We build small unmanned aircraft and sell them through dealers to police, disaster teams and site surveyors. They ask for a surveillance quadcopter that one person can carry out and fly.

1. Volume: 400 craft a year.
2. Take-off mass with battery and camera: under 2 kg, to stay in the lighter licence class.
3. Hover for 24 minutes on one charge.
4. With the rotors turning it fits a 900 mm square, and it stands no taller than 350 mm.
5. Full thrust is at least twice the weight. It holds its place in a 10 m/s wind.
6. Live daylight video of 1280 x 720 with at least 4x optical zoom. The operator can aim from the horizon to straight down, and the aim holds while the craft leans up to 20 degrees any way.
7. Video and control over 2 km in line of sight, with 2.4 GHz antennas on SMA threads, which our dealers stock.
8. It finds its position by satellite under open sky.
9. It survives a hard landing of 95 N taken on two feet. However it is aimed, the camera stays 25 mm clear of level ground.
10. Protection to IP53.
11. Battery, camera and landing gear come off by hand. Neither battery nor camera can be fitted the wrong way round.
12. A dealer can change a motor with hand tools, without opening the body.

We have an assembly hall, an electronics bench and a small machine shop. Our suppliers cover casting, sheet metal, plastics moulding and printing, composites, rubber, springs, machining, circuit boards, optics and catalogue drives.

## Design

**What 2 kg and 24 minutes leave me**

I size for 1,940 g, or 19 N. Hover is budgeted at 200 W, so 24 minutes takes 80 Wh. Twelve 18650 cells give 12 x 3.6 V x 2.5 Ah = 108 Wh and weigh 540 g. Six would give 54 Wh and fail.

I wire them six in series and two in parallel, at 21.6 V. Four motors at 9 A plus the electronics then peak near 37 A, within the 40 A of the battery's blade contacts. Four in series would need about 55 A for the same power.

A landing of 95 N is five times the weight. On two feet, each takes 47.5 N.

**Rotors in a 900 mm square**

With 381 mm propellers and neighbouring motors 400 mm apart, the craft fills a square of 781 mm. The blade tips pass 18 mm apart in plan.

- 432 mm propellers would still fit, at 882 mm, and save about 12% of the induced power. But each arm grows by 36 mm, which costs a third of its stiffness, and there is no mass to spare.
- 330 mm propellers raise the induced power by about 15%, which takes up to 12 Wh of the 28 Wh in reserve.

Each motor gives 13 N. Hover puts at most 50 W into a rotor at an estimated 3,200 rpm, or 335 rad/s, so the torque stays under 0.15 N m against 0.19 rated. The propeller sits directly on the motor, whose two 4 x 9 x 4 bearings carry it. The 20 A speed controllers have ample margin over 9 A.

**Two levels of arms**

With all arms on one level, the side arms would run 8 mm into the two radios, 55 mm from the centre. So the side arms pass under the hull's floor, and the front and rear arms enter above it. The power board lies between the front and rear roots.

Only the rear motor hangs; the others stand. This keeps the top of the rear arm free for the satellite receivers. A standing rear rotor's blades would sweep less than 5 mm above their cover. The radio antennas hang from the side arms, where a hanging rotor would cut them. A hanging front rotor would cross the camera's line to the horizon in a forward lean beyond about 12 degrees, and at 20 its motor would block it.

The arms are bought carbon tubes, 24 x 24 x 1 mm. Stiffness settles them: 3EI/L³ = 3 x 65,000 x 8,127 / 240³ = 115 N/mm. With about 0.13 kg at the end, that gives roughly 150 Hz, against 83 Hz at full rotor speed. Two blades beat at 167 Hz at full speed, so they cross the arm's 150 Hz at about 4,500 rpm. A test must show whether the arms need damping or stiffer tubes. A moulded plug in each root keeps the bolts from crushing the 1 mm walls.

**Aiming without a swinging yoke**

The craft's yaw pans the camera. A direct-drive servo tilts it from -25 to 115 degrees.

Rolling the whole yoke would be the usual second axis. But its control box reaches 75 mm out and stands 16 mm under the side arm, and 25 degrees of roll would lift it about 32 mm. So the second axis sits inside the camera case and swings only the zoom block, 25 degrees each way. What remains is a turned picture, which the video encoder levels.

- Tilt: about 0.16 kg, 6.5 mm off its axis, asks 0.01 N m of 0.05 rated. A 20 g trim weight sets that balance.
- Cross axis: 0.04 kg at 12.5 mm asks at most 0.005 N m of 0.02.

The camera hangs on four gel dampers of 3 N/mm. Under 0.3 kg they bounce at about 32 Hz, so they take out less than half of the rotors' 53 Hz. A disc under the plate catches the camera if they tear.

**Legs that take 47.5 N at a lean**

The legs lean 38 degrees, to stand wide. The side load is 47.5 x sin 38 = 29 N. At 281 mm it bends the 6 x 4 mm tube by 29.2 x 281³ / (3 x 120,000 x 51) = 35 mm, and the 37 N along the leg take this to 44 mm. Together they load the tube with 8.22 + 1.64 = 9.86 N m. Over 17 mm³ that is 580 MPa. Aluminium 6061 would yield; pultruded carbon carries about 800.

Legs so bent let the craft down by 30 mm, and the camera keeps 33 of its 63 mm above the ground. Legs 40 mm shorter would leave it only 15.

Each leg ends in a turned aluminium ferrule that screws into a socket in the hull. Its thread relief sees 10.1 N m / 45.6 mm³ = 222 MPa, against a yield of about 275. Ribs inside the hull carry the moment past the floor.

**Which pieces earn a mould**

Hull, canopy and camera case are large, and arm tips, root plugs and tip caps run to 1,600 a year each. These six are moulded, with 0.6 degrees of draft on the long walls. Hull, tips and plugs are PA6-GF30 for stiffness, canopy and case ASA for sunlight, and the caps polycarbonate, so that the same mould makes the side lights' lenses.

Fifteen other shapes, most with undercuts, slots or lead ways, are sintered in PA12. Plates are laser-cut 5052 or 6061 sheet. Motor seats and the yoke's motor arm are milled, and threaded or bearing pieces turned. Motors, servos, zoom block, radios, receivers and carbon tubes are bought.

**Parting by hand, one way only**

The battery slides rearward on a 45 degree dovetail until its contacts mate and a sprung tongue clicks in. An end block stops it from being offered from the rear. The tongue's paddle stands only 11 mm ahead of the battery, enough for a fingertip.

To come off, the battery slides 109 mm forward, into the front rotor's circle. So before it comes off or goes on, it must be switched off at its key and the propeller turned crosswise.

The camera's neck twists into a bayonet whose lugs are 7 and 10 mm wide, so it enters one way. A thumb screw locks it.

**Leads and rain**

Apart from the short phase leads between boot and motor, all arm wiring runs inside the tubes, tips and mounts. Loops under the spine plate let the flight board be lifted to its plugs. Swapped signal plugs would flip the craft at take-off, so each arm's plug has its own number of poles: two at the front, three at the rear, four on the right and six on the left. A front rotor that turns the wrong way would flip it too. Seen from its propeller, the front motor turns clockwise and the other three counter-clockwise, all with the same phase leads. So the front speed controller must be set to reverse, and the turning checked before the propellers go on.

The canopy presses a 2.5 mm sponge gasket to 1.7 mm. Sponge closes the arm entries, and potting closes the motor leads, battery slot and receiver port. The rim screws' holes lie inside the gasket and are closed only by their heads, up wells that open downward. That is meant for rain, not immersion.

**Building and mending it**

Each arm is built complete, then plugged into the hull. The side arms are bolted to the belly plate, the power board and radios go in, and the spine plate bolts down the front and rear arms. The flight board follows, then canopy and rail together. The camera, legs, antennas, propellers and battery go on last. The cells, lead tray and monitor board are wired and tested in the open, then slid into the battery case as one block.

To change a motor, the dealer peels off the tip cap, unplugs the motor's leads, takes out two screws and lifts off motor, seat, lead boot and plug.

**Check against the brief**

1. 400 a year, or about eight a week: the processes suit it, but the hours of assembly aren't shown and have to be worked out.
2. Under 2 kg: missed. My tally is about 2,000 g before wiring, which adds some 50 g. The first savings to seek are in the arm tips and sintered boxes. Over 50 g must go; what these can't give has to come from the aluminium plates and motor seats.
3. 24 minutes: to be tested. At 2.05 kg hover rises to about 217 W, or 87 Wh of the 108.
4. Size: met, 781 mm square and 336 mm tall.
5. Thrust: met on the motors' rating, 52 N against 20 N. Wind: to be tested; a 25 degree lean gives 9 N of side force.
6. Picture and zoom: met, 1280 x 720 and 5x. Aim: open, and to be tested, at the horizon in a forward lean. The servos cover 25 degrees. At 20 the line of sight climbs 478 x tan 20 = 174 mm to the front rotor's far blade tips, and passes just under them, as they turn 182 mm above the camera's axis. The picture's upper half still looks through the blades, and the front arm's end stands in it, about 5 degrees above the line. So the camera must move forward or down, unless the buyer, who is still to be asked, allows blades in the picture. Steadiness is to be tested.
7. SMA antennas: met. 2 km: to be tested.
8. Satellite position: to be tested. Only one receiver has a compass, 65 mm from a speed controller.
9. Landing: leg tube and ferrule hold by calculation; the bond between them and the hull's leg bosses are to be tested. Clearance: met when standing, 63 mm at the worst tilt. In a hard landing the bending legs leave 33 mm by calculation. The hull's leg bosses and the camera's dampers may together take 8 mm of that by their own give, which is to be tested.
10. IP53: missed as drawn. IP5X must keep out a 1 mm wire, but the control box's two drains and the satellite pod's drain slots are 1.5 mm wide. They need a fine mesh, and the control box's board needs lacquer against the dust that still enters. Neither is in the model yet, and the whole is then to be tested.
11. By hand, one way round: met.
12. Motor change: met, if spare motors come with boot and plug fitted.

The model below still lacks the weight savings, a clear view of the horizon in a forward lean and the dust protection at its drains, which hold up its release.

design.py (build123d, millimetres) builds the pieces and their assembly, and ends with product, the parts list, where each made piece names the folder of its shop programs. Its other words: bodies: what moves as one, the first standing still; joins: how the copies of a body hold; joints: a tree, each at 0 in the pose drawn; cables: drawn only; order: each copy with the way it comes from, and how far; show: about six seconds of the product at work; yearly: how many are made in a year; spec: the ratings, loads, sizes and flows of such a product; drives: what moves each axis; tools: tool points with their payload; balances: it walks, flies, swims or balances. Part 1 of 4:

FILE: design.py
"""Portable surveillance quadcopter. The front arm points to -y, the craft's left arm to +x."""
import functools
import math

from build123d import *


# Arms. In an arm's own frame X runs outward from the craft's centre and +Z is the motor's side.
MOTOR_RADIUS = 565 / 2
TUBE, TUBE_CORNER = 24, 2.5
TUBE_WALL = 1
TUBE_SEAM, TUBE_SEAM_FROM = 0.4, 73  # seam along each flank of the front and rear tubes
SIDE_Z, FORE_Z = 240, 265.5  # the side arms pass under the front and rear ones
SIDE_ROOT, FORE_ROOT, TUBE_END = 18, 36, 220
ARM_BOLTS = (8, 20)  # from the root
GLUE_GAP, PLUG_LENGTH, PLUG_WALL, PLUG_FLANGE, PILLAR_D, PILLAR_HOLE = 0.2, 28, 1.2, 1.5, 6.4, 3.2
PLUG, PLUG_CORNER, PLUG_CHAMFER = TUBE - 2 * (TUBE_WALL + GLUE_GAP), TUBE_CORNER - TUBE_WALL - GLUE_GAP, 0.8
TIP, TIP_WALL, TIP_DECK, TIP_SPIGOT, TIP_NECK = 25, 1.2, 2.5, 25, 3
TIP_HEEL, TIP_SLOPE = 266, 35
TIP_TOE = TIP_HEEL + TIP / math.tan(math.radians(TIP_SLOPE))
CAP_LENGTH, CAP_WIDTH, CAP_THICK, CAP_CORNER, CAP_EDGE, CAP_SHIFT = 48, 29, 4.5, 4, 3, 2
CAP_CORES, CAP_CORE_WIDTH = ((-23.5, -20.5), (-17, -14), (14, 19)), 19  # the rib between the first two lies on the tip's toe, so that the sealing land runs all round
LIP_LENGTH, LIP_WIDTH, LIP_HEIGHT, LIP_CORNER = 27.4, 21.4, 1.5, 3
LIGHT_LENGTH, LIGHT_WIDTH, LIGHT_THICK, LIGHT_PLAY, LIGHT_LEDGE, LIGHT_ROOM = 24, 18, 1, 0.2, 1, 2.4
POCKET_CORNER = 2
ESC_AT, ESC_LENGTH, ESC_WIDTH, ESC_THICK, ESC_LIFT = 242, 34, 17, 1.2, 1.5  # the board stands on its transistors and their thermal tape
LINER_LENGTH, LINER_WIDTH, LINER_HEIGHT, LINER_THICK, LINER_BEND_R = 36, 20.6, 14, 0.4, 1
MR30_AT, MR30_PITCH, MR30_SIZE = 2, 3.5, (5.2, 11.5, 20)  # MR30 plug and socket, mated, on the speed controller
BOOT_AT, BOOT_WIDTH, BOOT_HEIGHT, BOOT_BACK, BOOT_REACH, BOOT_WALL, BOOT_THROAT_WALL = 251, 9, 10, 4, 10, 1.2, 1.6
BOOT_FOOT = (15, 11, 1)
BOOT_HOLE = (12.4, 7.8)  # lets the motor's plug through the deck
PHASES, PHASE_X, PHASE_Z = (-1.5, 0, 1.5), -0.4, 7.8  # the motor's leads in the boot
TAPES = ((139, 10), (173, 16), (205, 10))  # place and width of the film bands that mark the front arm
TAPE_THICK = 0.2
ANTENNA_AT, PORT_D, PORT_BORE = 169, 12, 9.5
MOUNT_LENGTH, MOUNT_WIDTH, MOUNT_FLANGE, MOUNT_D, MOUNT_HEIGHT = 42, 18, 2.5, 18, 20
SMA_THREAD, SMA_PITCH, SMA_HEX, SMA_WALL, SMA_NUT, SMA_BARREL = 6.35, 0.706, 8, 2, 2, 10  # SMA bulkhead jack, 1/4-36
ANTENNA_LENGTH, ANTENNA_ROOT_D, ANTENNA_TIP_D = 86, 9.5, 6.5

# Rotors
SEAT, SEAT_HEIGHT, SEAT_CORNER, SEAT_WAIST, SEAT_WAIST_R = 27, 7, 4, 10.5, 5
SEAT_BORE, SEAT_PILOT, SEAT_SCREWS, SEAT_CBORE_D, SEAT_CBORE = 8, 2, 7.5, 6, 2.5
MOTOR_PCD = 25  # four M3 on a 25 mm circle
MOTOR_D, MOTOR_HEIGHT, BELL_FOOT, BELL_TOP, BELL_HUB_D = 44.5, 19.5, 5, 14.5, 18
STATOR_D, STATOR_Z, STATOR_STACK, STATOR_TEETH, MAGNETS, BEARING_TUBE_D = 39.5, 7, 4, 18, 24, 12
SHAFT_D, BEARING_D, BEARING_WIDTH = 4, 9, 4  # 684 ball bearing
MOTOR_BEARINGS_Z = (0.5, 9.5)
PROP_D, PROP_HUB_D, PROP_HUB, PROP_SCREWS = 381, 22, 4.5, 12  # 4 mm bore, two M3 at 12 mm
# radius, chord, blade angle, thickness, leading edge ahead of the blade's line, camber
BLADE = ((8, 14, 0, 3.8, 7, 0), (19, 16, 3, 4, 8, 0), (28, 20, 13, 4, 8.5, 0.2), (38, 31, 21, 3.4, 10.5, 0.9), (52, 37, 21, 3, 12, 1.5),
         (72, 38, 17, 2.6, 13.5, 1.7), (100, 35, 13, 2.2, 13, 1.6), (135, 30, 9, 1.7, 11.5, 1.3), (168, 24, 7, 1.3, 8.5, 1), (PROP_D / 2, 19, 6, 1, 5, 0.7))

# Body
FLOOR_Z = SIDE_Z + TUBE / 2
DECK_Z = FORE_Z - TUBE / 2
BODY_HALF_WIDTH, BODY_HALF_LENGTH, BODY_CORNER, BODY_CORNER_R = 78, 75, (73, 69), 12
DOME_X = (0, 42, 66, 82)
DOME_MIDDLE, DOME_END, DOME_END_Y = (297.5, 293, 282, 268.5), (287.5, 283, 275.5, 268.5), 80
CANOPY_TOP, CANOPY_WALL, CANOPY_SKIRT, CANOPY_SKIRT_WALL, CANOPY_EDGE = 295.5, 1.5, 5.5, 1.3, 1.8
GASKET_THICK, GASKET_FREE, GASKET_WIDTH, GASKET_INSET = 1.7, 2.5, 2.5, 1.55  # squeezed and free; stuck in the canopy, where the hull's rim presses into it
RIM_SCREWS = [(x, y) for x in (-70.5, 70.5) for y in (-26, 26)]  # from below, they draw the canopy's sides down on the gasket
RIM_SEAT_Z, RIM_JOINT_Z, RIM_WELL_D, RIM_WELL_WALL, RIM_BOSS_D = 267.5, 269, 4.8, 1, 4.4  # the bosses meet at the joint and set the squeeze
HULL_INSET, HULL_TUCK, HULL_KNEE_Z, HULL_WALL, HULL_EDGE = 2, 8, 263.5, 1.3, 3
SOCKET_PLAY, SOCKET_WALL = 0.15, 1
SEAL_AT, SEAL_WIDTH, SEAL_THICK, SEAL_FREE = 64.5, 7, 0.6, 1  # sponge band round the front and rear arms, squeezed and free
BELLY_Z = SIDE_Z - TUBE / 2
BELLY_LENGTH, BELLY_WIDTH, BELLY_THICK, DRUM_D, DRUM_WALL = 86, 27.6, 4, 47, 1.2
BELLY_FOOT = BELLY_Z - BELLY_THICK
SIDE_BOSS_D, SIDE_BOSS_TOP = 8, DECK_Z + 4.5  # bosses of the side arms' inserts
WELL, WELL_X, POST_D, POST_BORE = (10, 20), 10.3, 8.6, 5.6  # openings for the side arms' leads and post of the payload's contacts
POST_KEY, POST_KEY_REACH = 1.5, 5.8  # clocks the contacts
WELL_SEAL_LAP, WELL_SEAL_THICK = 2, 1.5
WELL_LEADS = ((2, 10, 4.6), (2, 10, -4.4), (1.6, 6.6, -4.9), (1.5, 12.7, 6.4))  # diameter and place of the holes for a side arm's leads
SPINE_Z, SPINE_THICK, SPINE_WIDTH, SPINE_LENGTH, SPINE_WAIST = FORE_Z + TUBE / 2, 1.5, 44, 126, 24
SPINE_WINDOW, SPINE_HATCH, SPINE_HATCH_Y, CLINCH_HOLE = 20, (18, 14), -26, 4.2
RAIL_SCREWS, COLUMN_D = [(x, y) for x in (-16, 16) for y in (-28, 28)], 6.8
POWER_Z, POWER_SIZE, POWER_THICK, POWER_SLOT = 260.5, (78, 66), 1.6, (26, 12)
POWER_SCREWS = [(x, y) for x in (-34.5, 34.5) for y in (-28.5, 28.5)]
XT30_AT, XT30_PITCH, XT30_SIZE = (30.5, 13), 5, (10.2, 5.2, 18)  # XT30 plug and socket, mated
XT30S = [(x * XT30_AT[0], y * XT30_AT[1]) for x, y in ((1, -1), (1, 1), (-1, 1), (-1, -1))]
XT60_AT, XT60_PITCH, XT60_SIZE, XT60_HEEL = (-23, -20.6), 7.2, (15.6, 8.2, 30), 1.9  # XT60PW lying on the board, mated, with its plug's sleeved cups
FLIGHT_Y, FLIGHT_SIZE, FLIGHT_THICK, FLIGHT_PITCH = 3.5, (44, 40), 1.2, 30.5  # M3 on a 30.5 mm square
FLIGHT_HOLES = [(x * FLIGHT_PITCH / 2, y * FLIGHT_PITCH / 2) for x in (-1, 1) for y in (-1, 1)]
FLIGHT_MOUNT, BOBBIN_STUD, BOBBIN_THREAD = (6, 8), 4, 4.5  # bobbin: diameter and height
FLIGHT_Z = SPINE_Z + SPINE_THICK + FLIGHT_MOUNT[1]
RADIO_X, RADIO_Y, RADIO_Z, RADIO_SIZE, RADIO_SCREW_PITCH = 55, 22, 259, (22, 36, 1.2), 30
RADIO_SCREWS = [(x, RADIO_Y + y * RADIO_SCREW_PITCH / 2) for x in (RADIO_X, -RADIO_X) for y in (-1, 1)]
SINK, SINK_FINS, SINK_FOOT_Z, SINK_LAP = (18, 16), 6, 240.5, 2  # a radio's fins hang through the floor, behind the side arm
SINK_SEAL_THICK, SINK_SEAL_FREE = 1.4, 2  # squeezed and free
VENT_AT, VENT_D = (-23, -52), 4
EYE_AT, EYE_RING_R, EYE_WIRE, EYE_DROP = (-60, 52), 3.6, 1.8, 8

# Legs. Lengths along a leg count from where its axis meets the floor.
LEG_RADIUS, LEG_ANGLE, LEG_D, LEG_WALL = 255.6, 38, 6, 1
FOOT_D, FOOT_LENGTH, FOOT_SOLE, FOOT_EDGE, FOOT_BORE = 9, 9, 2, 1.5, 5.6
FOOT_AT = (FOOT_D / 2 - FOOT_EDGE) * math.tan(math.radians(LEG_ANGLE)) + FOOT_EDGE / math.cos(math.radians(LEG_ANGLE)) - FOOT_EDGE
COLLAR_AT, COLLAR_D, COLLAR_LENGTH, FERRULE_NOSE, FERRULE_NOSE_D = 289, 17, 5, 3, 9
LEG_THREAD, LEG_PITCH, FERRULE_STUD, FERRULE_RELIEF, FERRULE_RELIEF_D, FERRULE_BORE, FERRULE_DEPTH = 10, 1, 12, 2, 8.6, 6.2, 13  # M10 x 1
LEG_RING, LEG_RING_SEAT_D = (8.5, 1.5), 11  # O-ring in the thread's relief, whose friction keeps the leg from shaking loose
LEG_LEAD_IN, LEG_LEAD_ANGLE, LEG_LEAD_RADII = 1.1, 20, (0.1, 1)  # the ring's lead-in to ISO 3601-2, rounded at the mouth and at the seat
FERRULE_SHOULDER, FERRULE_SHOULDER_D, LEG_SMALL_BREAK = 1, 10.8, 0.1  # the shoulder pushes the ring past the lead-in
LEG_RING_SEAT = FERRULE_SHOULDER + FERRULE_RELIEF
LEG_MOUTH_D = LEG_RING_SEAT_D + 2 * LEG_LEAD_IN * math.tan(math.radians(LEG_LEAD_ANGLE))
LEG_LENGTH = 288
LEG_SOCKET_D, LEG_SOCKET_LENGTH = 13, 16
LEG_SPIGOT_D, LEG_SPIGOT, LEG_SOCKET_BORE, LEG_TAP_DEPTH, LEG_DRILL_DEPTH, LEG_BOSS_D, LEG_WEB = 10, 14, 7, 13.5, 15, 14, 2
LEG_BOSS_AT, LEG_BOSS_ROOT, LEG_BOSS_CORE = 62.5, (27, 16.5), (20, 11.5)  # the slanted bosses flare into the floor
LEG_RIB = ((22, 253.5), (25, 257.5), (48, 257.5), (55, 263.5), (95, 263.5))  # radius and height of the rib inside the hull over each leg
EDGE_BREAK = 0.5

# Satellite pod on the rear arm
POD_Y, DISC_D, DISC_Z, DISC_THICK, POD_TOP, POD_WALL, SADDLE_FLANGE = 176, 100, 286.5, 0.8, 295.5, 1.1, 1.2
POD_SIDE = ((11, 122), (25, 148), (33, 182), (28, 205), (14, 217))
POD_SCREWS, POD_LUG = [(s * x, y) for x, y in ((16, 143), (20, 202)) for s in (-1, 1)], 8  # near the cover's ends, beside the tube
POD_SEAL_WIDTH, POD_SEAL_THICK, POD_SEAL_FREE = 2, 1.3, 2  # sponge under the cover's rim, squeezed and free
POD_DRAIN, POD_DRAINS_Y = (5, 1.5), (136.8, 209.3)  # slots in both walls at each end of the saddle's trough
RECEIVER_OFFSET, RECEIVER, RECEIVER_LEADS = 17, 25, (-0.8, 0.8)  # 25 x 25 x 4 ceramic patch

# Battery: two bays of 18650 cells, four over two, with the rail's tunnel between the lower ones
CELL_D, CELL_LENGTH, CELL_PITCH, CELL_LOW_Z = 18.4, 65, 18.7, 309.5
CELL_HIGH_Z = CELL_LOW_Z + 16.2
PACK_HALF, PACK_R, PACK_WALL, PACK_END, PACK_GROOVE_Z = 73, 10.5, 1.1, 1.5, 316.5
PACK_GROOVE_D = 0.6
PACK_Z = CELL_LOW_Z - PACK_R
STRIP_THICK, STRIP_WIDTH, STRIP_TAB = 0.3, 8, (6, 9)  # the solder tab's width and reach
BARRIER_THICK, BARRIER_WIDTH, WRAP_THICK, WRAP_RISE = 0.4, 16, 0.25, 5  # fish paper between the bays and round the middle pairs
PAIR_THICK = STRIP_THICK + BARRIER_THICK / 2  # two pair strips meet beside the barrier and link the bays
CELLS_Y = -PACK_HALF + PACK_END + 0.2 + PAIR_THICK
LINK_Y = CELLS_Y + CELL_LENGTH + PAIR_THICK
CELLS_END = LINK_Y + PAIR_THICK + CELL_LENGTH
BAYS, SADDLE = (CELLS_Y, CELLS_END - CELL_LENGTH), (6, 25)
THERMISTOR_Y, THERMISTOR_LENGTH, THERMISTOR_REACH = 46, 6, (3.5, 6.5)  # in the groove between two cells
PACK_BOARD_Y, PACK_BOARD_Z, PACK_BOARD_SIZE, PACK_BOARD_THICK, PACK_BOARD_SCREWS = CELLS_END + 6.5, 323.5, (64, 21), 1.6, 27
PACK_FRAME_Y, PACK_FRAME_THICK, PACK_FRAME_NECK, PACK_FRAME_WINDOW = CELLS_END + PAIR_THICK, 2, 3, (18, 13)
# Lead holes of the pack board, as (x, z) on the craft
PACK_PADS = {"plus": (-23.4, 317.6), "minus": (0, 316.1), "out plus": (-6.2, 316.1), "out minus": (6.2, 316.1), "clock": (0, 324.3), "data": (-2.8, 324.3), "charge": (2.8, 324.3)}
PACK_TAPS, THERMISTOR_PADS = ((-17.5, 331.9), (17.5, 331.9), (29.8, 316.5), (20.3, 330.7), (-20.3, 330.7)), (27, 315.1)
KEY_AT, KEY_D, KEY_FLANGE, KEY_SKIN, KEY_STEM_D, KEY_REACH = (-18.8, 325.3), 6, (9, 0.5), 0.6, 2.5, 0.9  # the pack's on and off key in its rear cap, as (x, z)
RAIL_GAP = 0.4  # under the battery, which the pads lift against the dovetail
RAIL_FRONT, RAIL_REAR, RAIL_WIDTH, RAIL_TOP, RAIL_LUGS = -38, 34, 42, PACK_Z - RAIL_GAP, (-33, 17)
RAIL_PAD, RAIL_PAD_AT, RAIL_PAD_THICK, RAIL_PAD_FREE = (8, 32), (12, 1.5), 2.2, 3  # squeezed and free
TAIL_WIDTH, END_BLOCK, END_BLOCK_PLAY = 12, (26, 3, 8), 0.5  # stands in the way of a battery that is offered from the rear
# The 45 degree dovetail, its tunnel, and their lead-ins
TEE_NECK, TEE_HEAD, TEE_Z, TEE_TOP, TEE_PLAY, TEE_NOSE, TUNNEL_TOP, TUNNEL_END, MOUTH_FLARE = 8, 14, 300, 304.2, 0.4, 7, 310.5, 68.7, 2
TUNNEL_WIDTH = TEE_HEAD + 2 * (TEE_PLAY + PACK_WALL)
PACK_LEAD_Z, MINUS_ARM, MINUS_ARM_Z = TUNNEL_TOP + PACK_WALL + 1.7, 4, 314  # the heavy leads lie in the tray that roofs the tunnel
BLADE_Y, BLADE_SIZE, BLADE_Z = -29, (13, 12, 7), 303  # mating face and body of the blade connector
BLADES = ((-4.5, 1.2, 6), (-1.9, 0.4, 4.5), (0, 0.4, 4.5), (1.9, 0.4, 4.5), (4.5, 1.2, 6))  # place, thickness and length; plus and minus meet first
BLADE_HEIGHT, BLADE_FLOAT, BLADE_SPIGOT = 4.6, 0.45, 1.5  # the socket's sprung contacts follow the blades so far each way
SOCKET_WINDOW, SOCKET_LEAD_Y, SOCKET_LEAD_RUN = (12.4, 9), -38, 4.5  # the tray's window over the socket's solder cups, where the leads rise
# Colour, diameter, x, place behind the foremost and height above the heavy leads of each of the socket's leads
SOCKET_LEADS = {"out plus": ("red", 3, BLADES[0][0], 0, 0), "out minus": ("black", 3, BLADES[-1][0], 0, 0), "charge": ("orange", 1.2, 2.2, 0, 2), "clock": ("blue", 0.8, -2.2, 0, 2.3), "data": ("blue", 0.8, -2.2, 2, 1.3)}
LEAD_SLOT_Y, LEAD_SLOT = -22.8, (4.6, 10.8)
SLOT_LEADS = {"red": (3, -22.7), "black": (3, -19.5), "blue": (0.8, -26.2)}  # diameter and place of the leads in that slot
CATCH_Y, CATCH_HEIGHT, CATCH_RAMP, CATCH_PLAY, TONGUE_WIDTH, TONGUE_THICK = -60, 1.4, 5.5, 0.3, 14, 2.4
PADDLE_END, PADDLE_SIZE, PADDLE_DROP = -84, (26, 16), 2  # long enough for a fingertip ahead of the battery

# Payload
NECK_TOP, NECK_FOOT, NECK_DECK = BELLY_FOOT - 0.4, 194, 2.5  # the neck hangs by its lugs, just clear of the belly plate
BAYONET_D, BAYONET_LUG_R, BAYONET_TWIST, BAYONET_TOP, LOCK_Z, LOCK_LENGTH, LOCK_HOLE = 26, 16.6, 30, 235.5, 232, 12, 4
FRONT_LUG, REAR_LUG, GATE_PLAY = 7, 10, 0.5  # the rear lug doesn't pass the front gate
CONTACT_D, CONTACT_FLAT, CONTACT_THICK, CONTACT_PCD, CONTACT_PLAY, POST_Z, POST_GRIP = 18, 8.2, 1.6, 13, 0.1, 239.5, 2.5
DAMPER_AT, DAMPER_HEIGHT, DAMPER_WAIST, DAMPER_HEX, DAMPER_END, DAMPER_THREAD = 12, 10, 6.4, 7, 2, 3.5  # gel bobbin with hexagon ends
DAMPER_POCKET, DAMPER_PLAY, DAMPER_FLOOR, DAMPER_BOSS_D, DAMPER_WELL_D = 1.5, 0.15, 2, 11, 6.4  # the neck's pockets hold the upper ends against the screws' torque
DAMPERS = [(x * DAMPER_AT, y * DAMPER_AT) for x in (-1, 1) for y in (-1, 1)]
DROP_STOP, DROP_STOP_GAP, DROP_STEM_D, DROP_BEAM = (18, 1.5), 1.5, 5, (2.5, 8)  # disc on the neck's stem under the plate, which catches the camera if the dampers tear
PLATE_Z, PLATE_THICK, PLATE_BEND_R = 190.5, 2, 2
PLATE_TOP = PLATE_Z + PLATE_THICK
PLATE_FRONT, PLATE_REAR, PLATE_RIGHT, PLATE_TONGUE, PLATE_LEFT = -20, 44, -45, -53, 42
PLATE_LIP, PLATE_LIP_DROP = (-6, 38), 10
PLATE_WINDOWS = (((33, -3), (12, 16)), ((33, 24), (12, 24)), ((0, 0), (10, 30)))
TILT_Y, TILT_Z = 5, 122.5
IDLER_X, IDLER_WIDTH, IDLER_SLOT, IDLER_SLOT_Z, IDLER_SLOT_Y = 50, 22, (30, 5.5), 164.5, 4.4
IDLER_HOLE = 3.3  # lets the pivot pin find the tilt axis before its screw is tightened
ARM_X, ARM_THICK, ARM_WIDTH, ARM_FOOT_Z, COVER_THICK = -29, 5, 28, -2, 1
ARM_HEIGHT = PLATE_Z - TILT_Z
ARM_POCKET_SIDE, ARM_POCKET_CORNER, ARM_POCKET, ARM_CHANNEL, ARM_LEAD_Z, ARM_SCREWS, ARM_TAP_DEPTH = 18, 4, 3.5, 7, 61, 9, 7
COVER_SCREWS = ((-6.5, 15), (6.5, 15), (0, -12.5), (-9, 47), (9, 47))
COVER_DISC_D, COVER_DISC_LINE = 20, 0.2  # engraved rim of the disc over the tilt axis
SERVO_D, SERVO_LENGTH, SERVO_BASE, SERVO_PCD = 32, 18, 6, 16  # four M2.5 on 16 mm, both ends
LEAD_BORE = 8  # through servo, arm, case and nozzle: a ten-pole JST SH plug passes beside the other leads
CRAFT_LEAN = 25  # the most that the craft pitches or banks
TILT_RANGE, CROSS_RANGE = [-CRAFT_LEAN, 90 + CRAFT_LEAN], [-CRAFT_LEAN, CRAFT_LEAN]  # level to plumb at any lean
CROSS_Y, CROSS_D, CROSS_LENGTH, CROSS_BORE = -32, 28, 15, 4  # the servo swings the lens about a point near its pupil, close behind the window
CROSS_SPACER = (22, 16.4, 3)  # lifts that servo over the bezel's lip
TRIM_WEIGHT, TRIM_Z = (34, 19, 4), 18  # high on the case's rear wall, it offsets lens and servo about the tilt axis
CASE_WIDTH, CASE_HEIGHT, CASE_CROWN, CASE_CORNER, CASE_WALL = 53, 69, 2, 4, 1.5
CASE_X = ARM_X + SERVO_LENGTH + CASE_WIDTH / 2
CASE_FRONT, CASE_REAR, BEZEL_THICK, BEZEL_WALL, BEZEL_LIP, CASE_PAD = -48, 50, 4, 1.5, 14, 2  # from the tilt axis
CASE_SCREW = (-34, -22)
FOAM_THICK, FOAM_FREE, FOAM_WIDTH, STOP_D, BEZEL_SEAL_WIDTH = 0.7, 1, 1.5, 5, 3  # the payload's sponge seals, squeezed and free, and the stops beside them
CASE_RIBS, CASE_RIB_PITCH = 6, 7.5
RING_D, WINDOW_D, WINDOW_THICK, RING_HEIGHT, RING_SLOPE = 46, 41, 1.5, 1.5, 1
APERTURE_D, WINDOW_SEAT = 38.5, 0.5  # passes the lens's widest view, 58 degrees, at full swing
CUP_FLANGE_D, CUP_FLANGE, CUP_SPIGOT_D, CUP_LENGTH, CUP_BORE = 20, 2.5, 16, 5.5, 7
CUP_SEAT_D = BEARING_D - 0.005  # only the outer ring is tight
PIN_FLANGE_D, PIN_FLANGE, PIN_D, PIN_SHANK, PIN_SHOULDER_D, PIN_JOURNAL_D = 12, 1, 8, 4.5, 5.4, 3.99
PIN_FLOAT = 0.3  # the inner ring slides on the journal; the servo alone locates the camera
PIN_SHOULDER = IDLER_X - CASE_X - CASE_WIDTH / 2 - CUP_FLANGE - PIN_FLOAT
PIN_LENGTH, PIN_TAP_DEPTH = PIN_SHOULDER + PIN_FLOAT + BEARING_WIDTH, 5
ZOOM_SIZE, ZOOM_CORNER, ZOOM_FRONT, ZOOM_REAR, ZOOM_LENS_D, GYRO_Y = 26, 5, -12, 27.5, 14, 18  # from the cross axis; the pupil lies 8 inside the lens
ZOOM_BARREL, ZOOM_SCREWS = ((16, 3), (22, 9)), [(-5, 20), (5, 20)]  # diameter of each step, and where it ends behind the lens
CRADLE_THICK, CRADLE_WIDTH, CRADLE_Y = 2, 20, (-10, 25)
BOX_X, BOX_Y, BOX_WIDTH, BOX_Z, BOX_TOP, BOX_WALL = (-75, -40), 3, 28, 177.5, 211.5, 1.2
BOX_LID_SCREWS = [(-57.5, BOX_Y + y) for y in (-9.5, 9.5)]
BOX_PLATE_SCREWS = [(-47, BOX_Y + y) for y in (-9.5, 9.5)]
BOX_LEVER, BOX_LEAD_Z, BOX_LID_SEAT = (-106, 8), 197.5, 206.5
BOX_RIM, BOX_BAR_X, DRAIN_D = PLATE_Z - FOAM_THICK, (-55.5, -51), 1.5  # the bar carries the gasket under the slit between lid and plate
GROMMET, GROMMET_Y, GROMMET_THICK, GROMMET_LAP = (9.5, 6), BOX_Y, 1.5, 1.5  # the lid's window for the plugs, and the sponge that is stuck over it inside
GROMMET_LEADS = ((2.5, 1.5, 0), (1.2, 6.3, 1.5))  # diameter, y and height in the window
GIMBAL_BOARD_X, GIMBAL_BOARD_SIZE, GIMBAL_BOARD_THICK, SLOT_PLAY, SLOT_DEPTH = -70, (25, 31), 1.2, 0.2, 1.5
NOZZLE_D, NOZZLE_Z = 10.4, TILT_Z + ARM_LEAD_Z - 0.5  # bushes the leads through the arm's cover
NOZZLE_SEAL_D, NOZZLE_SEAL_X = 14.4, ARM_X - ARM_THICK - COVER_THICK - SINK_SEAL_THICK
VIDEO_OUTLINE, VIDEO_TOP = ((-45, 18), (-25, 18), (-25, 25.5), (10, 25.5), (10, 43), (-45, 43)), 207.5
VIDEO_SCREWS, ENCODER_AT, ENCODER_SIZE = ((-41, 39), (6, 34)), (-17, 34.25), (36, 14, 8)
VIDEO_SCREW_SEAT, VIDEO_LEAD = VIDEO_TOP - 1, (-39.5, PLATE_TOP + 1.6)

# Holes for screws
CLEAR_M2, CLEAR_M25, CLEAR_M3, CLEAR_TAPPING, PILOT_TAPPING, INSERT_M3_HOLE, BOSS_D = 2.4, 2.9, 3.4, 2.6, 1.7, 4, 5.5
COUNTERSINK_M25, COUNTERSINK_M3 = 5.6, 6.72  # ISO 10642
PRINT_PLAY = 0.3  # on each side, where a sintered piece fits into another

DRAFT = 0.6  # degrees; walls of hull, canopy, arm tips and camera case lean by it
DRAFT_SLOPE = math.tan(math.radians(DRAFT))

ON_BASE = (Align.CENTER, Align.CENTER, Align.MIN)
CUT = Mode.SUBTRACT


def block(x, y, z, mode=Mode.ADD):
    """A box between two values on each axis, in the piece that is being built."""
    with Locations((sum(x) / 2, sum(y) / 2, sum(z) / 2)):
        Box(abs(x[1] - x[0]), abs(y[1] - y[0]), abs(z[1] - z[0]), mode=mode)


def posts(d, z, at=((0, 0),), mode=Mode.ADD, plane=Plane.XY):
    """Bosses or holes of diameter d, square to a plane and between two heights above it."""
    with Locations(*[plane.location * Location((x, y, min(z))) for x, y in at]):
        Cylinder(d / 2, abs(z[1] - z[0]), align=ON_BASE, mode=mode)


def lean(height):
    """What a moulded wall gives up to its draft."""
    return abs(height) * DRAFT_SLOPE


def wedge(x, y, z, mode=Mode.ADD):
    """A drafted rib or pocket: x and y hold at z[0], and it widens toward z[1]."""
    corners = lambda more: [(min(x) - more, min(y) - more), (max(x) + more, min(y) - more), (max(x) + more, max(y) + more), (min(x) - more, max(y) + more)]
    loft([outline(Plane.XY.offset(z[0]), corners(0)), outline(Plane.XY.offset(z[1]), corners(lean(z[1] - z[0])))], ruled=True, mode=mode)


def cones(d, z, at=((0, 0),), mode=Mode.ADD, plane=Plane.XY):
    """Drafted bosses or holes: d holds at z[0], and they widen toward z[1]."""
    radii = (d / 2, d / 2 + lean(z[1] - z[0]))
    with Locations(*[plane.location * Location((x, y, min(z))) for x, y in at]):
        Cone(*(radii if z[0] < z[1] else radii[::-1]), abs(z[1] - z[0]), align=ON_BASE, mode=mode)


def both(size):
    return -size / 2, size / 2


def cross(pcd):
    """Four places on a circle, at 45 degrees."""
    return [(x * pcd / 8 ** 0.5, y * pcd / 8 ** 0.5) for x in (-1, 1) for y in (-1, 1)]


def rounded(plane, width, height, radius):
    with BuildSketch(plane) as sketch:
        RectangleRounded(width, height, radius)
    return sketch.sketch


def outline(plane, points):
    with BuildSketch(plane) as sketch:
        with BuildLine():
            Polyline(*points, close=True)
        make_face()
    return sketch.sketch


def turned(points):
    """A solid of revolution about Z from (radius, z) corners."""
    with BuildPart() as part:
        revolve(outline(Plane.XZ, points), Axis.Z)
    return part.part


ALONG_Y = Plane(origin=(0, 0, 0), x_dir=(-1, 0, 0), z_dir=(0, 1, 0))


def leg_place(k, along):
    return Rot(0, 0, 45 + 90 * k) * Pos(LEG_RADIUS, 0, 0) * Rot(0, -LEG_ANGLE, 0) * Pos(0, 0, along)


# ---------------------------------------------------------------- body
def body_plan(inset, z):
    """The barrel-sided plan of hull and canopy."""
    x, y = BODY_CORNER[0] - inset, BODY_CORNER[1] - inset
    with BuildSketch(Plane.XY.offset(z)) as sketch:
        with BuildLine():
            for s in (1, -1):
                ThreePointArc((s * x, -s * y), (s * (BODY_HALF_WIDTH - inset), 0), (s * x, s * y))
                ThreePointArc((s * x, s * y), (0, s * (BODY_HALF_LENGTH - inset)), (-s * x, s * y))
        make_face()
        fillet(sketch.vertices(), BODY_CORNER_R - inset / 2)
    return sketch.sketch


@functools.cache
def dome(drop):
    """All that lies under the canopy's crown, lowered by drop."""
    with BuildPart() as part:
        for y, heights in ((-DOME_END_Y, DOME_END), (0, DOME_MIDDLE), (DOME_END_Y, DOME_END)):
            half = [(x, z - drop) for x, z in zip(DOME_X, heights)]
            arch = [(-x, z) for x, z in half[:0:-1]] + half
            with BuildSketch(Plane.XZ.offset(-y)):
                with BuildLine():
                    Spline(*arch)
                    Polyline(arch[-1], (DOME_X[-1], BELLY_Z), (-DOME_X[-1], BELLY_Z), arch[0])
                make_face()
        loft()
    return part.part


@functools.cache
def under_dome(inset, drop, top):
    with BuildPart() as part:
        loft([body_plan(inset + lean(z - HULL_KNEE_Z), z) for z in (HULL_KNEE_Z, top)], ruled=True)
        add(dome(drop), mode=Mode.INTERSECT)
    return part.part


def lead_slot():
    """The battery leads' way through canopy and rail."""
    with BuildPart() as part:
        extrude(rounded(Plane((0, LEAD_SLOT_Y, BLADE_Z)), *LEAD_SLOT, 1), CANOPY_TOP - CANOPY_WALL - BLADE_Z)
    return part.part


def make_slot_potting():  # seals the slot and grips the leads
    with BuildPart() as part:
        add(lead_slot())
        block(both(RAIL_WIDTH), (RAIL_FRONT, RAIL_REAR), (BLADE_Z - BLADE_SPIGOT, BLADE_Z), CUT)
        for d, y in SLOT_LEADS.values():
            posts(d, (SPINE_Z, BLADE_Z), [(0, y)], CUT)
    return part.part


def make_canopy():
    with BuildPart() as part:
        add(under_dome(0, 0, PACK_Z))
        fillet(part.faces().sort_by(Axis.Z)[-1].edges(), CANOPY_EDGE)
        split(bisect_by=Plane.XY.offset(CANOPY_TOP), keep=Keep.BOTTOM)
        add(under_dome(CANOPY_SKIRT_WALL, CANOPY_WALL, CANOPY_TOP - CANOPY_WALL), mode=CUT)
        add(dome(CANOPY_SKIRT), mode=CUT)
        cones(COLUMN_D, (SPINE_Z + SPINE_THICK, CANOPY_TOP - CANOPY_WALL / 2), RAIL_SCREWS)  # columns that carry the rail down to the spine
        cones(PILLAR_HOLE, (CANOPY_TOP, SPINE_Z), RAIL_SCREWS, CUT)
        with BuildPart():  # bosses of the rim screws
            cones(RIM_BOSS_D, (RIM_JOINT_Z, CANOPY_TOP), RIM_SCREWS)
            add(dome(CANOPY_WALL / 2), mode=Mode.INTERSECT)
        with BuildPart(mode=CUT):  # cored up to the wall
            posts(PILOT_TAPPING, (RIM_JOINT_Z, CANOPY_TOP), RIM_SCREWS)
            add(dome(CANOPY_WALL - 0.2), mode=Mode.INTERSECT)
        add(lead_slot(), mode=CUT)
    return part.part


def make_gasket():
    with BuildPart() as part:
        extrude(body_plan(GASKET_INSET, FLOOR_Z), PACK_Z - FLOOR_Z, dir=(0, 0, 1))
        add(dome(CANOPY_WALL), mode=Mode.INTERSECT)
        extrude(body_plan(GASKET_INSET + GASKET_WIDTH, BELLY_Z), 100, dir=(0, 0, 1), mode=CUT)
        add(dome(CANOPY_WALL + GASKET_FREE), mode=CUT)
    return part.part


@functools.cache
def tub(wall):
    """The hull's outside, or with a wall its inside, open upward."""
    floor_z = FLOOR_Z + (DECK_Z - FLOOR_Z) * wall / HULL_WALL
    tuck = HULL_TUCK - (HULL_TUCK - HULL_INSET) * (floor_z - FLOOR_Z) / (HULL_KNEE_Z - FLOOR_Z)
    with BuildPart() as part:
        loft([body_plan(tuck + wall, floor_z), *[body_plan(HULL_INSET + wall - lean(z - HULL_KNEE_Z), z) for z in (HULL_KNEE_Z, PACK_Z)]], ruled=True)
        fillet(part.faces().sort_by(Axis.Z)[0].edges(), HULL_EDGE - wall)
    return part.part


def web(profile, thick, z):
    """A drafted web in the XZ plane, thinnest at z[0]."""
    with BuildPart() as part:
        extrude(outline(Plane.XZ, profile), thick, both=True)
        wedge((0, 2 * BODY_HALF_WIDTH), both(thick), z, Mode.INTERSECT)
    return part.part


@functools.cache
def arm_socket():
    """Walls that cradle the rear arm inside the hull, and the collar round its seal."""
    way, top, collar = TUBE + 2 * SOCKET_PLAY, SPINE_Z - 0.3, SEAL_THICK + HULL_WALL
    with BuildPart() as part:
        wedge(both(way + 2 * (SOCKET_WALL + lean(TUBE))), (FORE_ROOT - SOCKET_WALL, SEAL_AT), (top, DECK_Z - 0.5))
        wedge(both(TUBE + 2 * collar), (SEAL_AT - 1, DOME_END_Y), (SPINE_Z + collar, DECK_Z - 0.5))
        wedge(both(way), (FORE_ROOT - lean(TUBE), SEAL_AT + 0.1), (DECK_Z, PACK_Z), CUT)
        wedge(both(PLUG), (0, FORE_ROOT + 1), (DECK_Z, SPINE_Z), CUT)
        add(tub(HULL_WALL / 2), mode=Mode.INTERSECT)
    return part.part


def arm_window():
    """The rear arm's way through the hull's wall; it flares outward."""
    reach = 50
    with BuildPart() as part:
        loft([rounded(Plane((0, SEAL_AT + y, FORE_Z), x_dir=(1, 0, 0), z_dir=(0, 1, 0)), TUBE + 2 * gap, TUBE + 2 * gap, TUBE_CORNER + gap)
              for y in (0, reach) for gap in [SEAL_THICK + lean(y)]], ruled=True)
    return part.part


def bayonet_stop():
    """A web across the drum, which the payload's front lug meets when it is turned home."""
    with BuildPart() as part:
        wedge((FRONT_LUG / 2 + PRINT_PLAY, DRUM_D), (0.4 - BAYONET_LUG_R, 2.2 - BAYONET_LUG_R), (BELLY_Z + 0.1, FLOOR_Z))
        posts(DRUM_D - DRUM_WALL, (BELLY_Z, FLOOR_Z), mode=Mode.INTERSECT)
    return part.part


def leg_boss(mouth_d, along, top, size):
    """A blend from a round mouth, square to a leg in the XZ plane, up to an oval in the floor."""
    mouth = Plane(Rot(0, 0, -45) * leg_place(0, COLLAR_AT + LEG_SOCKET_LENGTH + along))
    with BuildPart() as part:
        with BuildSketch(mouth):
            Circle(mouth_d / 2)
        with BuildSketch(Plane((LEG_BOSS_AT, 0, top))):
            Ellipse(size[0] / 2, size[1] / 2)
        loft(ruled=True)
    return part.part


def leg_rib(heading):
    """Runs from the drum through a leg boss's hollow to the corner's wall. It carries the leg's moment past the floor, and bears on the spigot's whole length."""
    (start, _), (end, top) = LEG_RIB[0], LEG_RIB[-1]
    with BuildPart() as part:
        add(web([(start, BELLY_Z), *LEG_RIB, (end, BELLY_Z)], LEG_WEB, (top, BELLY_Z)))
        add(tub(HULL_WALL / 2).rotate(Axis.Z, -heading) + leg_boss(LEG_BOSS_D - 4, 1, DECK_Z, LEG_BOSS_ROOT), mode=Mode.INTERSECT)
    return part.part.rotate(Axis.Z, heading)


def rim_towers():
    """Carry the rim screws' seats up the hull's side walls."""
    d = RIM_WELL_D + 2 * RIM_WELL_WALL
    with BuildPart() as part:
        for x, y in RIM_SCREWS:
            with BuildSketch(Plane.XY.offset(RIM_JOINT_Z)):
                SlotCenterPoint((x + math.copysign(d, x), y), (x, y), d)
            extrude(amount=FLOOR_Z - RIM_JOINT_Z, taper=-DRAFT)
        add(tub(HULL_WALL / 2), mode=Mode.INTERSECT)
    return part.part


def rim_wells():
    """The driver's way to the rim screws, open downward."""
    with BuildPart() as part:
        cones(RIM_WELL_D, (RIM_SEAT_Z, FLOOR_Z - 1), RIM_SCREWS)
    return part.part


def hull_bores():
    """Holes drilled after moulding: diameter, depth, and the plane at their mouth."""
    lock = Plane((0, DRUM_D / 2 + 0.5, LOCK_Z), z_dir=(0, -1, 0))
    return [*[(LEG_SPIGOT_D + 0.2, LEG_SPIGOT + EDGE_BREAK, Plane(leg_place(k, COLLAR_AT + LEG_SOCKET_LENGTH))) for k in range(4)], (INSERT_M3_HOLE, 9, lock)]


def make_hull():
    with BuildPart() as part:
        add(hull_moulding())
        for d, depth, mouth in hull_bores():
            posts(d, (0, depth), mode=CUT, plane=mouth)
        for d, depth, mouth in hull_bores()[:4]:  # the blind bores end in the drill's point
            with Locations(mouth.offset(depth)):
                Cone(d / 2, 0, 0.3 * d, align=(Align.CENTER, Align.CENTER, Align.MIN), mode=CUT)
    return part.part


def hull_moulding():
    way, hem = TUBE + 2 * SOCKET_PLAY, BELLY_Z + 0.1
    side_bolts, fore_bolts = belly_bolts(), spine_nuts()[0]
    drum, lock_face = DRUM_D / 2, BAYONET_LUG_R + 1.9
    with BuildPart() as part:
        add(tub(0))
        add(dome(CANOPY_WALL + GASKET_THICK), mode=Mode.INTERSECT)
        add(tub(HULL_WALL), mode=CUT)
        with PolarLocations(0, 2):
            add(arm_socket())
            add(arm_window(), mode=CUT)
        # belly: saddle of the side arms and drum of the payload's bayonet
        wedge(both(BELLY_LENGTH), both(BELLY_WIDTH), (hem, FLOOR_Z))
        cones(DRUM_D, (hem, FLOOR_Z))
        cones(DRUM_D - 2 * (DRUM_WALL + lean(TUBE)), (FLOOR_Z, BELLY_Z), mode=CUT)
        wedge(both(2 * BELLY_LENGTH), both(way), (FLOOR_Z, BELLY_Z), CUT)
        add(bayonet_stop())
        cones(POST_D, (POST_Z, FLOOR_Z))
        wedge(both(POST_KEY), (-POST_KEY_REACH, 0), (POST_Z, FLOOR_Z))
        cones(POST_BORE, (POST_Z, DECK_Z), mode=CUT)
        wedge(both(7.5), (lock_face, drum - 0.6), (hem, FLOOR_Z))  # boss of the lock screw, cored from above
        wedge(both(5), (lock_face + 1.2, drum - 1.5), (LOCK_Z + 3.5, DECK_Z), CUT)
        # leg bosses with their webs
        with PolarLocations(0, 4, 45):
            add(web([(drum - 0.3, FLOOR_Z), (drum - 0.1, 243.5), (62, 240.5), (71, 244.5), (80, FLOOR_Z)], LEG_WEB, (239.5, FLOOR_Z)))
            add(leg_boss(LEG_BOSS_D, 0, FLOOR_Z, LEG_BOSS_ROOT))
            add(leg_boss(LEG_BOSS_D / 2, 3, DECK_Z, LEG_BOSS_CORE), mode=CUT)
        for heading in (45, 135, 225, 315):
            add(leg_rib(heading))
        add(rim_towers())
        add(rim_wells(), mode=CUT)
        posts(CLEAR_TAPPING, (RIM_SEAT_Z, RIM_JOINT_Z), RIM_SCREWS, CUT)
        # bosses and holes in the floor
        cones(SIDE_BOSS_D, (SIDE_BOSS_TOP, DECK_Z), side_bolts)
        cones(INSERT_M3_HOLE - 2 * lean(SIDE_BOSS_TOP - DECK_Z), (DECK_Z, SIDE_BOSS_TOP), side_bolts, CUT)
        posts(CLEAR_M3, (FLOOR_Z, POWER_Z), side_bolts + fore_bolts, CUT)
        cones(BOSS_D - 0.7, (POWER_Z, DECK_Z), POWER_SCREWS)
        cones(BOSS_D - 0.7, (RADIO_Z, DECK_Z), RADIO_SCREWS)
        posts(PILOT_TAPPING, (DECK_Z - 0.5, POWER_Z), POWER_SCREWS + RADIO_SCREWS, CUT)
        cones(7.5, (DECK_Z + 5.8, DECK_Z - 0.2), [EYE_AT])
        cones(INSERT_M3_HOLE - 2 * lean(6), (FLOOR_Z + 6, FLOOR_Z), [EYE_AT], CUT)
        posts(VENT_D, (FLOOR_Z, DECK_Z), [VENT_AT], CUT)
        for x in (-WELL_X, WELL_X):
            extrude(rounded(Plane((x, 0, FLOOR_Z)), *WELL, 3), DECK_Z - FLOOR_Z, mode=CUT)
        for x in (-RADIO_X, RADIO_X):
            extrude(rounded(Plane((x, RADIO_Y, FLOOR_Z)), *[side + 2 * PRINT_PLAY for side in SINK], 1), DECK_Z - FLOOR_Z, mode=CUT)
    return part.part


def make_sink_seal():
    with BuildPart() as part:
        with BuildSketch():
            RectangleRounded(*[side + 2 * SINK_LAP for side in SINK], 1)
            Rectangle(*SINK, mode=CUT)
        extrude(amount=SINK_SEAL_FREE)
    return part.part


def make_well_seal():
    """Closes a well round the leads."""
    with BuildPart() as part:
        extrude(rounded(Plane((WELL_X, 0, 0)), *[side + 2 * WELL_SEAL_LAP for side in WELL], 3), WELL_SEAL_THICK)
        for d, x, y in WELL_LEADS:  # a knife slit from hole to hole lets the plugs through and closes again; it is left out
            posts(d, (0, WELL_SEAL_THICK), [(x, y)], CUT)
    return part.part


def spine_nuts():
    """Places of the spine's clinch nuts: those on top for the arm bolts, and those underneath."""
    on_top = [(0, s * (FORE_ROOT + b)) for s in (-1, 1) for b in ARM_BOLTS]
    return on_top, RAIL_SCREWS + [(x, y + FLIGHT_Y) for x, y in FLIGHT_HOLES]


def make_spine_plate():
    shoulder = FORE_ROOT - 2
    half = [(SPINE_WAIST / 2, -SPINE_LENGTH / 2), (SPINE_WAIST / 2, -shoulder - 12), (SPINE_WIDTH / 2, -shoulder)]
    half += [(x, -y) for x, y in half[::-1]]
    with BuildPart() as part:
        with BuildSketch() as plan:
            Polygon(*half, *[(-x, -y) for x, y in half], align=None)
            fillet(plan.vertices(), 4)
            with Locations((0, FLIGHT_Y + 2)):
                RectangleRounded(SPINE_WINDOW, SPINE_WINDOW + 8, 4, mode=CUT)
            with Locations((0, SPINE_HATCH_Y)):
                RectangleRounded(*SPINE_HATCH, 2, mode=CUT)
            with Locations(*sum(spine_nuts(), [])):
                Circle(CLINCH_HOLE / 2, mode=CUT)
        extrude(amount=SPINE_THICK)
    return part.part


def belly_bolts():
    return [(s * (SIDE_ROOT + b), 0) for s in (-1, 1) for b in ARM_BOLTS]


def make_belly_plate():
    with BuildPart() as part:
        with BuildSketch():
            RectangleRounded(BELLY_LENGTH, BELLY_WIDTH, 2)
            Circle(DRUM_D / 2)
            Circle(BAYONET_D / 2, mode=CUT)
            for lug, heading in ((REAR_LUG, 90), (FRONT_LUG, -90)):  # gates for the lugs
                RectangleRounded(BAYONET_LUG_R + 0.8, lug + 2 * GATE_PLAY, 1, rotation=heading - BAYONET_TWIST, align=(Align.MIN, Align.CENTER), mode=CUT)
        extrude(amount=BELLY_THICK)
        with Locations(*[Location((x, y, 0), (180, 0, 0)) for x, y in belly_bolts()]):
            CounterSinkHole(CLEAR_M3 / 2, COUNTERSINK_M3 / 2, counter_sink_angle=90)
    return part.part


def board_blank(size, thick, holes=(), hole_d=CLEAR_TAPPING, corner=2):
    with BuildPart() as part:
        extrude(rounded(Plane.XY, *size, corner), thick)
        if holes:
            posts(hole_d, (0, thick), holes, CUT)
    return part.part


def make_power_board():
    with BuildPart() as part:
        add(board_blank(POWER_SIZE, POWER_THICK, POWER_SCREWS))
        extrude(rounded(Plane.XY, *POWER_SLOT, 2), POWER_THICK, mode=CUT)
        posts(2.7, (0, POWER_THICK), [(XT60_AT[0] + x, XT60_AT[1]) for x in both(XT60_PITCH)], CUT)
        posts(1.8, (0, POWER_THICK), [(x + pin, y) for x, y in XT30S for pin in both(XT30_PITCH)], CUT)
    return part.part


def make_flight_board():
    return board_blank(FLIGHT_SIZE, FLIGHT_THICK, FLIGHT_HOLES, 3.2)

def on_pack_board(x, z):
    return -x, z - PACK_BOARD_Z


def make_pack_board():
    with BuildPart() as part:
        add(board_blank(PACK_BOARD_SIZE, PACK_BOARD_THICK, [(-PACK_BOARD_SCREWS, 0), (PACK_BOARD_SCREWS, 0)], corner=4))
        posts(3, (0, PACK_BOARD_THICK), [on_pack_board(*pad) for pad in list(PACK_PADS.values())[:4]], CUT)
    return part.part


def make_gimbal_board():
    return board_blank(GIMBAL_BOARD_SIZE, GIMBAL_BOARD_THICK, corner=1)


def make_light_board():
    return board_blank((LIGHT_LENGTH, LIGHT_WIDTH), LIGHT_THICK)


def make_radio():
    """Its shield can and heat sink hang under the board."""
    width, length, thick = RADIO_SIZE
    base = DECK_Z + SINK_SEAL_THICK - RADIO_Z
    with BuildPart() as part:
        add(board_blank((width, length), thick, [(0, y) for y in both(RADIO_SCREW_PITCH)]))
        block(*[both(side + 2 * SINK_LAP) for side in SINK], (base, 0))
        with GridLocations((SINK[0] - 1) / (SINK_FINS - 1), 1, SINK_FINS, 1):
            block(both(1), both(SINK[1]), (SINK_FOOT_Z - RADIO_Z, base))
    return part.part


def make_plug_pair(size):  # plug and socket as one body
    with BuildPart() as part:
        extrude(rounded(Plane.XY, size[0], size[1], 1.5), size[2])
        extrude(rounded(Plane.XY.offset(size[2] * 0.55), size[0] + 2, size[1] + 2, 2), 0.6, mode=CUT)
        extrude(rounded(Plane.XY, size[0] - 1, size[1] - 1, 1), size[2])
    return part.part


def make_bobbin(size):  # soft mount with an M3 stud on top and an M3 thread below
    d, height = size
    with BuildPart() as part:
        add(turned([(0, 0), (d / 2, 0), (d / 2, 1.5), (d / 2 - 0.6, height / 2), (d / 2, height - 1.5), (d / 2, height), (1.5, height), (1.5, height + BOBBIN_STUD), (0, height + BOBBIN_STUD)]))
        posts(3, (0, BOBBIN_THREAD), mode=CUT)
    return part.part


def make_disc(d, thick):
    with BuildPart() as part:
        posts(d, (0, thick))
    return part.part


def make_eye():
    with BuildPart() as part:
        add(turned([(0, 4), (1.5, 4), (1.5, 0), (3, 0), (3, -1), (1.2, -2.5), (1.2, -EYE_DROP + EYE_RING_R), (0, -EYE_DROP + EYE_RING_R)]))
        with Locations(Location((0, 0, -EYE_DROP), (90, 0, 0))):
            Torus(EYE_RING_R, EYE_WIRE / 2)
    return part.part


# ---------------------------------------------------------------- arms
def arm_tube(root, port_at=None, seam=False):
    with BuildPart() as part:
        extrude(rounded(Plane.YZ.offset(root), TUBE, TUBE, TUBE_CORNER), TUBE_END - root)
        extrude(rounded(Plane.YZ.offset(root), TUBE - 2 * TUBE_WALL, TUBE - 2 * TUBE_WALL, TUBE_CORNER - TUBE_WALL), TUBE_END - root, mode=CUT)
        posts(CLEAR_M3, both(TUBE), [(root + b, 0) for b in ARM_BOLTS], CUT)
        if port_at:
            posts(PORT_D, (-TUBE, 0), [(port_at, 0)], CUT)
        if seam:
            posts(TUBE_SEAM, (TUBE_SEAM_FROM, TUBE_END), [(y, 0) for y in both(TUBE)], CUT, Plane.YZ)
    return part.part


def make_side_tube():
    return arm_tube(SIDE_ROOT, ANTENNA_AT)


def make_front_tube():
    return arm_tube(FORE_ROOT, seam=True)


def make_rear_tube():
    return arm_tube(FORE_ROOT, POD_Y, seam=True)


def make_root_plug():  # keeps the bolts from crushing the tube and leaves a lane for the leads on each side
    bolts, half, slope = [(b, 0) for b in ARM_BOLTS], PLUG / 2, lean(PLUG / 2)
    flange = [(0, half), (half - PLUG_CHAMFER, half - slope), (half, half - slope - PLUG_CHAMFER), (half, half - PLUG_FLANGE + slope), (PLUG_WALL / 2, half - PLUG_FLANGE)]
    side = flange + [(y, -z) for y, z in flange[::-1]]
    with BuildPart() as part:
        extrude(outline(Plane.YZ, side + [(-y, z) for y, z in side[-2:0:-1]]), PLUG_LENGTH, dir=(1, 0, 0))
        ends = [(0, 0), (slope, -half), (PLUG_LENGTH - 1 - EDGE_BREAK, -half), (PLUG_LENGTH - slope, 1 - half), (PLUG_LENGTH, 0)]
        extrude(outline(Plane.XY, ends + [(x, -y) for x, y in ends[-2:0:-1]]), PLUG, both=True, mode=Mode.INTERSECT)
        posts(PILLAR_D, both(PLUG - 1), bolts)
        cones(PILLAR_HOLE, both(PLUG), bolts, CUT)
    return part.part


CAP_PLACE = Pos((TIP_HEEL + TIP_TOE) / 2, 0, 0) * Rot(0, 180 - TIP_SLOPE, 0)


@functools.cache
def tip_bore():
    """The hollow of an arm tip's spigot."""
    end = TUBE_END + TIP_NECK - MOTOR_RADIUS
    with BuildPart() as part:
        for x in (end, end - TIP_SPIGOT - TIP_NECK - 2):
            side = PLUG - 2 * (PLUG_WALL + lean(2 * TIP_SPIGOT) - lean(end - x))
            with BuildSketch(Plane.YZ.offset(x)):
                RectangleRounded(side, side, 0.6)
        loft(ruled=True)
    return part.part


@functools.cache
def tip_hollow():
    """The hollow of an arm tip's head, which opens at its slanted end."""
    with BuildPart() as part:
        for x in (TUBE_END + TIP_NECK - MOTOR_RADIUS, TIP_TOE + 10 - MOTOR_RADIUS):
            side = TIP / 2 - TIP_WALL + DRAFT_SLOPE * (x + MOTOR_RADIUS - TIP_TOE)
            roof = TIP / 2 - TIP_DECK + DRAFT_SLOPE * x
            floor = TIP_WALL - TIP / 2 - DRAFT_SLOPE * (x + MOTOR_RADIUS - TIP_HEEL)
            with BuildSketch(Plane.YZ.offset(x)), Locations((0, (roof + floor) / 2)):
                RectangleRounded(2 * side, roof - floor, 1.3)
        loft(ruled=True)
    return part.part


def make_arm_tip():
    """Its origin lies on the motor's axis."""
    start, boot, half = TUBE_END - MOTOR_RADIUS, BOOT_AT - MOTOR_RADIUS, TIP / 2
    edge, mouth = half - lean(half), PLUG - 2 * lean(TIP_SPIGOT)
    with BuildPart() as part:
        loft([rounded(Plane.YZ.offset(start - TIP_SPIGOT), mouth, mouth, PLUG_CORNER), rounded(Plane.YZ.offset(start), PLUG, PLUG, PLUG_CORNER)], ruled=True)
        with BuildSketch(Plane.YZ.offset(start)) as section:
            Polygon((half, 0), (edge, half), (-edge, half), (-half, 0), (-edge, -half), (edge, -half), align=None)
            fillet([v for v in section.vertices() if abs(v.Y) > 1], TUBE_CORNER)
        extrude(amount=TIP_TOE - TUBE_END - 1.6)
        split(bisect_by=Plane(Pos(-MOTOR_RADIUS, 0, 0) * CAP_PLACE), keep=Keep.BOTTOM)
        add(tip_bore(), mode=CUT)
        add(tip_hollow(), mode=CUT)
        add(turned([(0, 0), (SEAT_BORE / 2 - 0.1, 0), (SEAT_BORE / 2 - 0.1, SEAT_PILOT - EDGE_BREAK), (SEAT_BORE / 2 - 0.6, SEAT_PILOT), (0, SEAT_PILOT)]).moved(Pos(0, 0, half)))
        cones(4.5, (half - 0.5, TIP), mode=CUT)  # the pilot is cored out, blind
        posts(CLEAR_M3, (0, TIP), [(-SEAT_SCREWS, 0), (SEAT_SCREWS, 0)], CUT)
        wedge([boot + x for x in both(BOOT_HOLE[0])], both(BOOT_HOLE[1]), (0, half + 1), CUT)
    return part.part


def make_lead_boot():
    with BuildPart() as part:
        with BuildSketch(Plane.XZ) as side:
            Polygon((-BOOT_BACK, 0), (BOOT_BACK, 0), (BOOT_BACK, 3.5), (BOOT_REACH, 3.5), (BOOT_REACH, BOOT_HEIGHT), (-BOOT_BACK, BOOT_HEIGHT), align=None)
            fillet(side.vertices().group_by(Axis.X)[0].sort_by(Axis.Y)[-1], 4.5)
        extrude(amount=BOOT_WIDTH / 2, both=True)
        fillet([e for e in part.edges() if abs(e.center().Y) > BOOT_WIDTH / 2 - 0.1 and (e.center().Z > 7 or e.center().X < 0.1 - BOOT_BACK)], 1)
        extrude(rounded(Plane.XY, *BOOT_FOOT[:2], 1.5), BOOT_FOOT[2])
        block(*[both(side - PRINT_PLAY) for side in BOOT_HOLE], (-TIP_DECK, 0))
        with BuildSketch(Plane.XZ) as way:
            back, roof = BOOT_BACK - BOOT_THROAT_WALL, BOOT_HEIGHT - BOOT_WALL
            Polygon((-back, -TIP_DECK), (back, -TIP_DECK), (back, 4.6), (BOOT_REACH, 4.6), (BOOT_REACH, roof), (-back, roof), align=None)
            fillet(way.vertices().group_by(Axis.X)[0].sort_by(Axis.Y)[-1], 3.3)
        extrude(amount=BOOT_WIDTH / 2 - BOOT_THROAT_WALL, both=True, mode=CUT)
    return part.part


def make_lead_potting():  # seals the boot's throat round the three phase leads
    with BuildPart() as part:
        block(both(2 * (BOOT_BACK - BOOT_THROAT_WALL)), both(BOOT_WIDTH - 2 * BOOT_THROAT_WALL), (-TIP_DECK, 3.5))
        posts(1.2, both(BOOT_HEIGHT), [(PHASE_X, y) for y in PHASES], CUT)
    return part.part


def make_tip_cap():
    """Black on the front and rear arms; a tinted lens on the side arms, where it holds a light board."""
    room = LIGHT_WIDTH - 2 * LIGHT_LEDGE
    with BuildPart() as part:
        extrude(rounded(Plane((-CAP_SHIFT, 0, 0)), CAP_LENGTH, CAP_WIDTH, CAP_CORNER), CAP_THICK)
        fillet(part.faces().sort_by(Axis.Z)[-1].edges(), CAP_EDGE)
        extrude(rounded(Plane.XY, LIP_LENGTH, LIP_WIDTH, LIP_CORNER), -LIP_HEIGHT, taper=2)
        extrude(rounded(Plane.XY, LIGHT_LENGTH + 2 * LIGHT_PLAY, LIGHT_WIDTH + 2 * LIGHT_PLAY, POCKET_CORNER), -LIP_HEIGHT, taper=-2, mode=CUT)
        extrude(rounded(Plane.XY, LIGHT_LENGTH - 2 * LIGHT_LEDGE, room, POCKET_CORNER), LIGHT_ROOM, taper=2, mode=CUT)
        for start, end in CAP_CORES:  # cored out at both ends
            extrude(rounded(Plane(((start + end) / 2, 0, 0)), end - start, CAP_CORE_WIDTH, 1), LIGHT_ROOM, taper=2, mode=CUT)
    return part.part


def make_tape(width, thick=TAPE_THICK):
    with BuildPart() as part:
        extrude(rounded(Plane.YZ, TUBE + 2 * thick, TUBE + 2 * thick, TUBE_CORNER + thick), width / 2, both=True)
        extrude(rounded(Plane.YZ, TUBE, TUBE, TUBE_CORNER), width / 2, both=True, mode=CUT)
    return part.part


def make_liner():
    """Spreads the speed controller's heat over three walls of the tip, which stand in the rotor's wash."""
    outer = LINER_BEND_R + LINER_THICK
    with BuildPart() as part:
        with BuildSketch(Plane.YZ) as section:
            Rectangle(LINER_WIDTH, LINER_HEIGHT, align=(Align.CENTER, Align.MIN))
            fillet(section.vertices().group_by(Axis.Y)[0], outer)
            with Locations((0, LINER_THICK)):
                RectangleRounded(LINER_WIDTH - 2 * LINER_THICK, 2 * LINER_HEIGHT, LINER_BEND_R, align=(Align.CENTER, Align.MIN), mode=CUT)
        extrude(amount=LINER_LENGTH / 2, both=True)
    return part.part


def make_speed_controller():
    top = ESC_LIFT + ESC_THICK
    with BuildPart() as part:
        block(both(ESC_LENGTH - 4), both(ESC_WIDTH - 2), (0, ESC_LIFT))  # switching transistors and thermal tape
        block(both(ESC_LENGTH), both(ESC_WIDTH), (ESC_LIFT, top))
        block((-10, -4), (1, 7), (top, top + 1))  # processor
        posts(5, (-13, -1), [(-3, top + 2.3)], plane=Plane.YZ)  # bulk capacitor
    return part.part
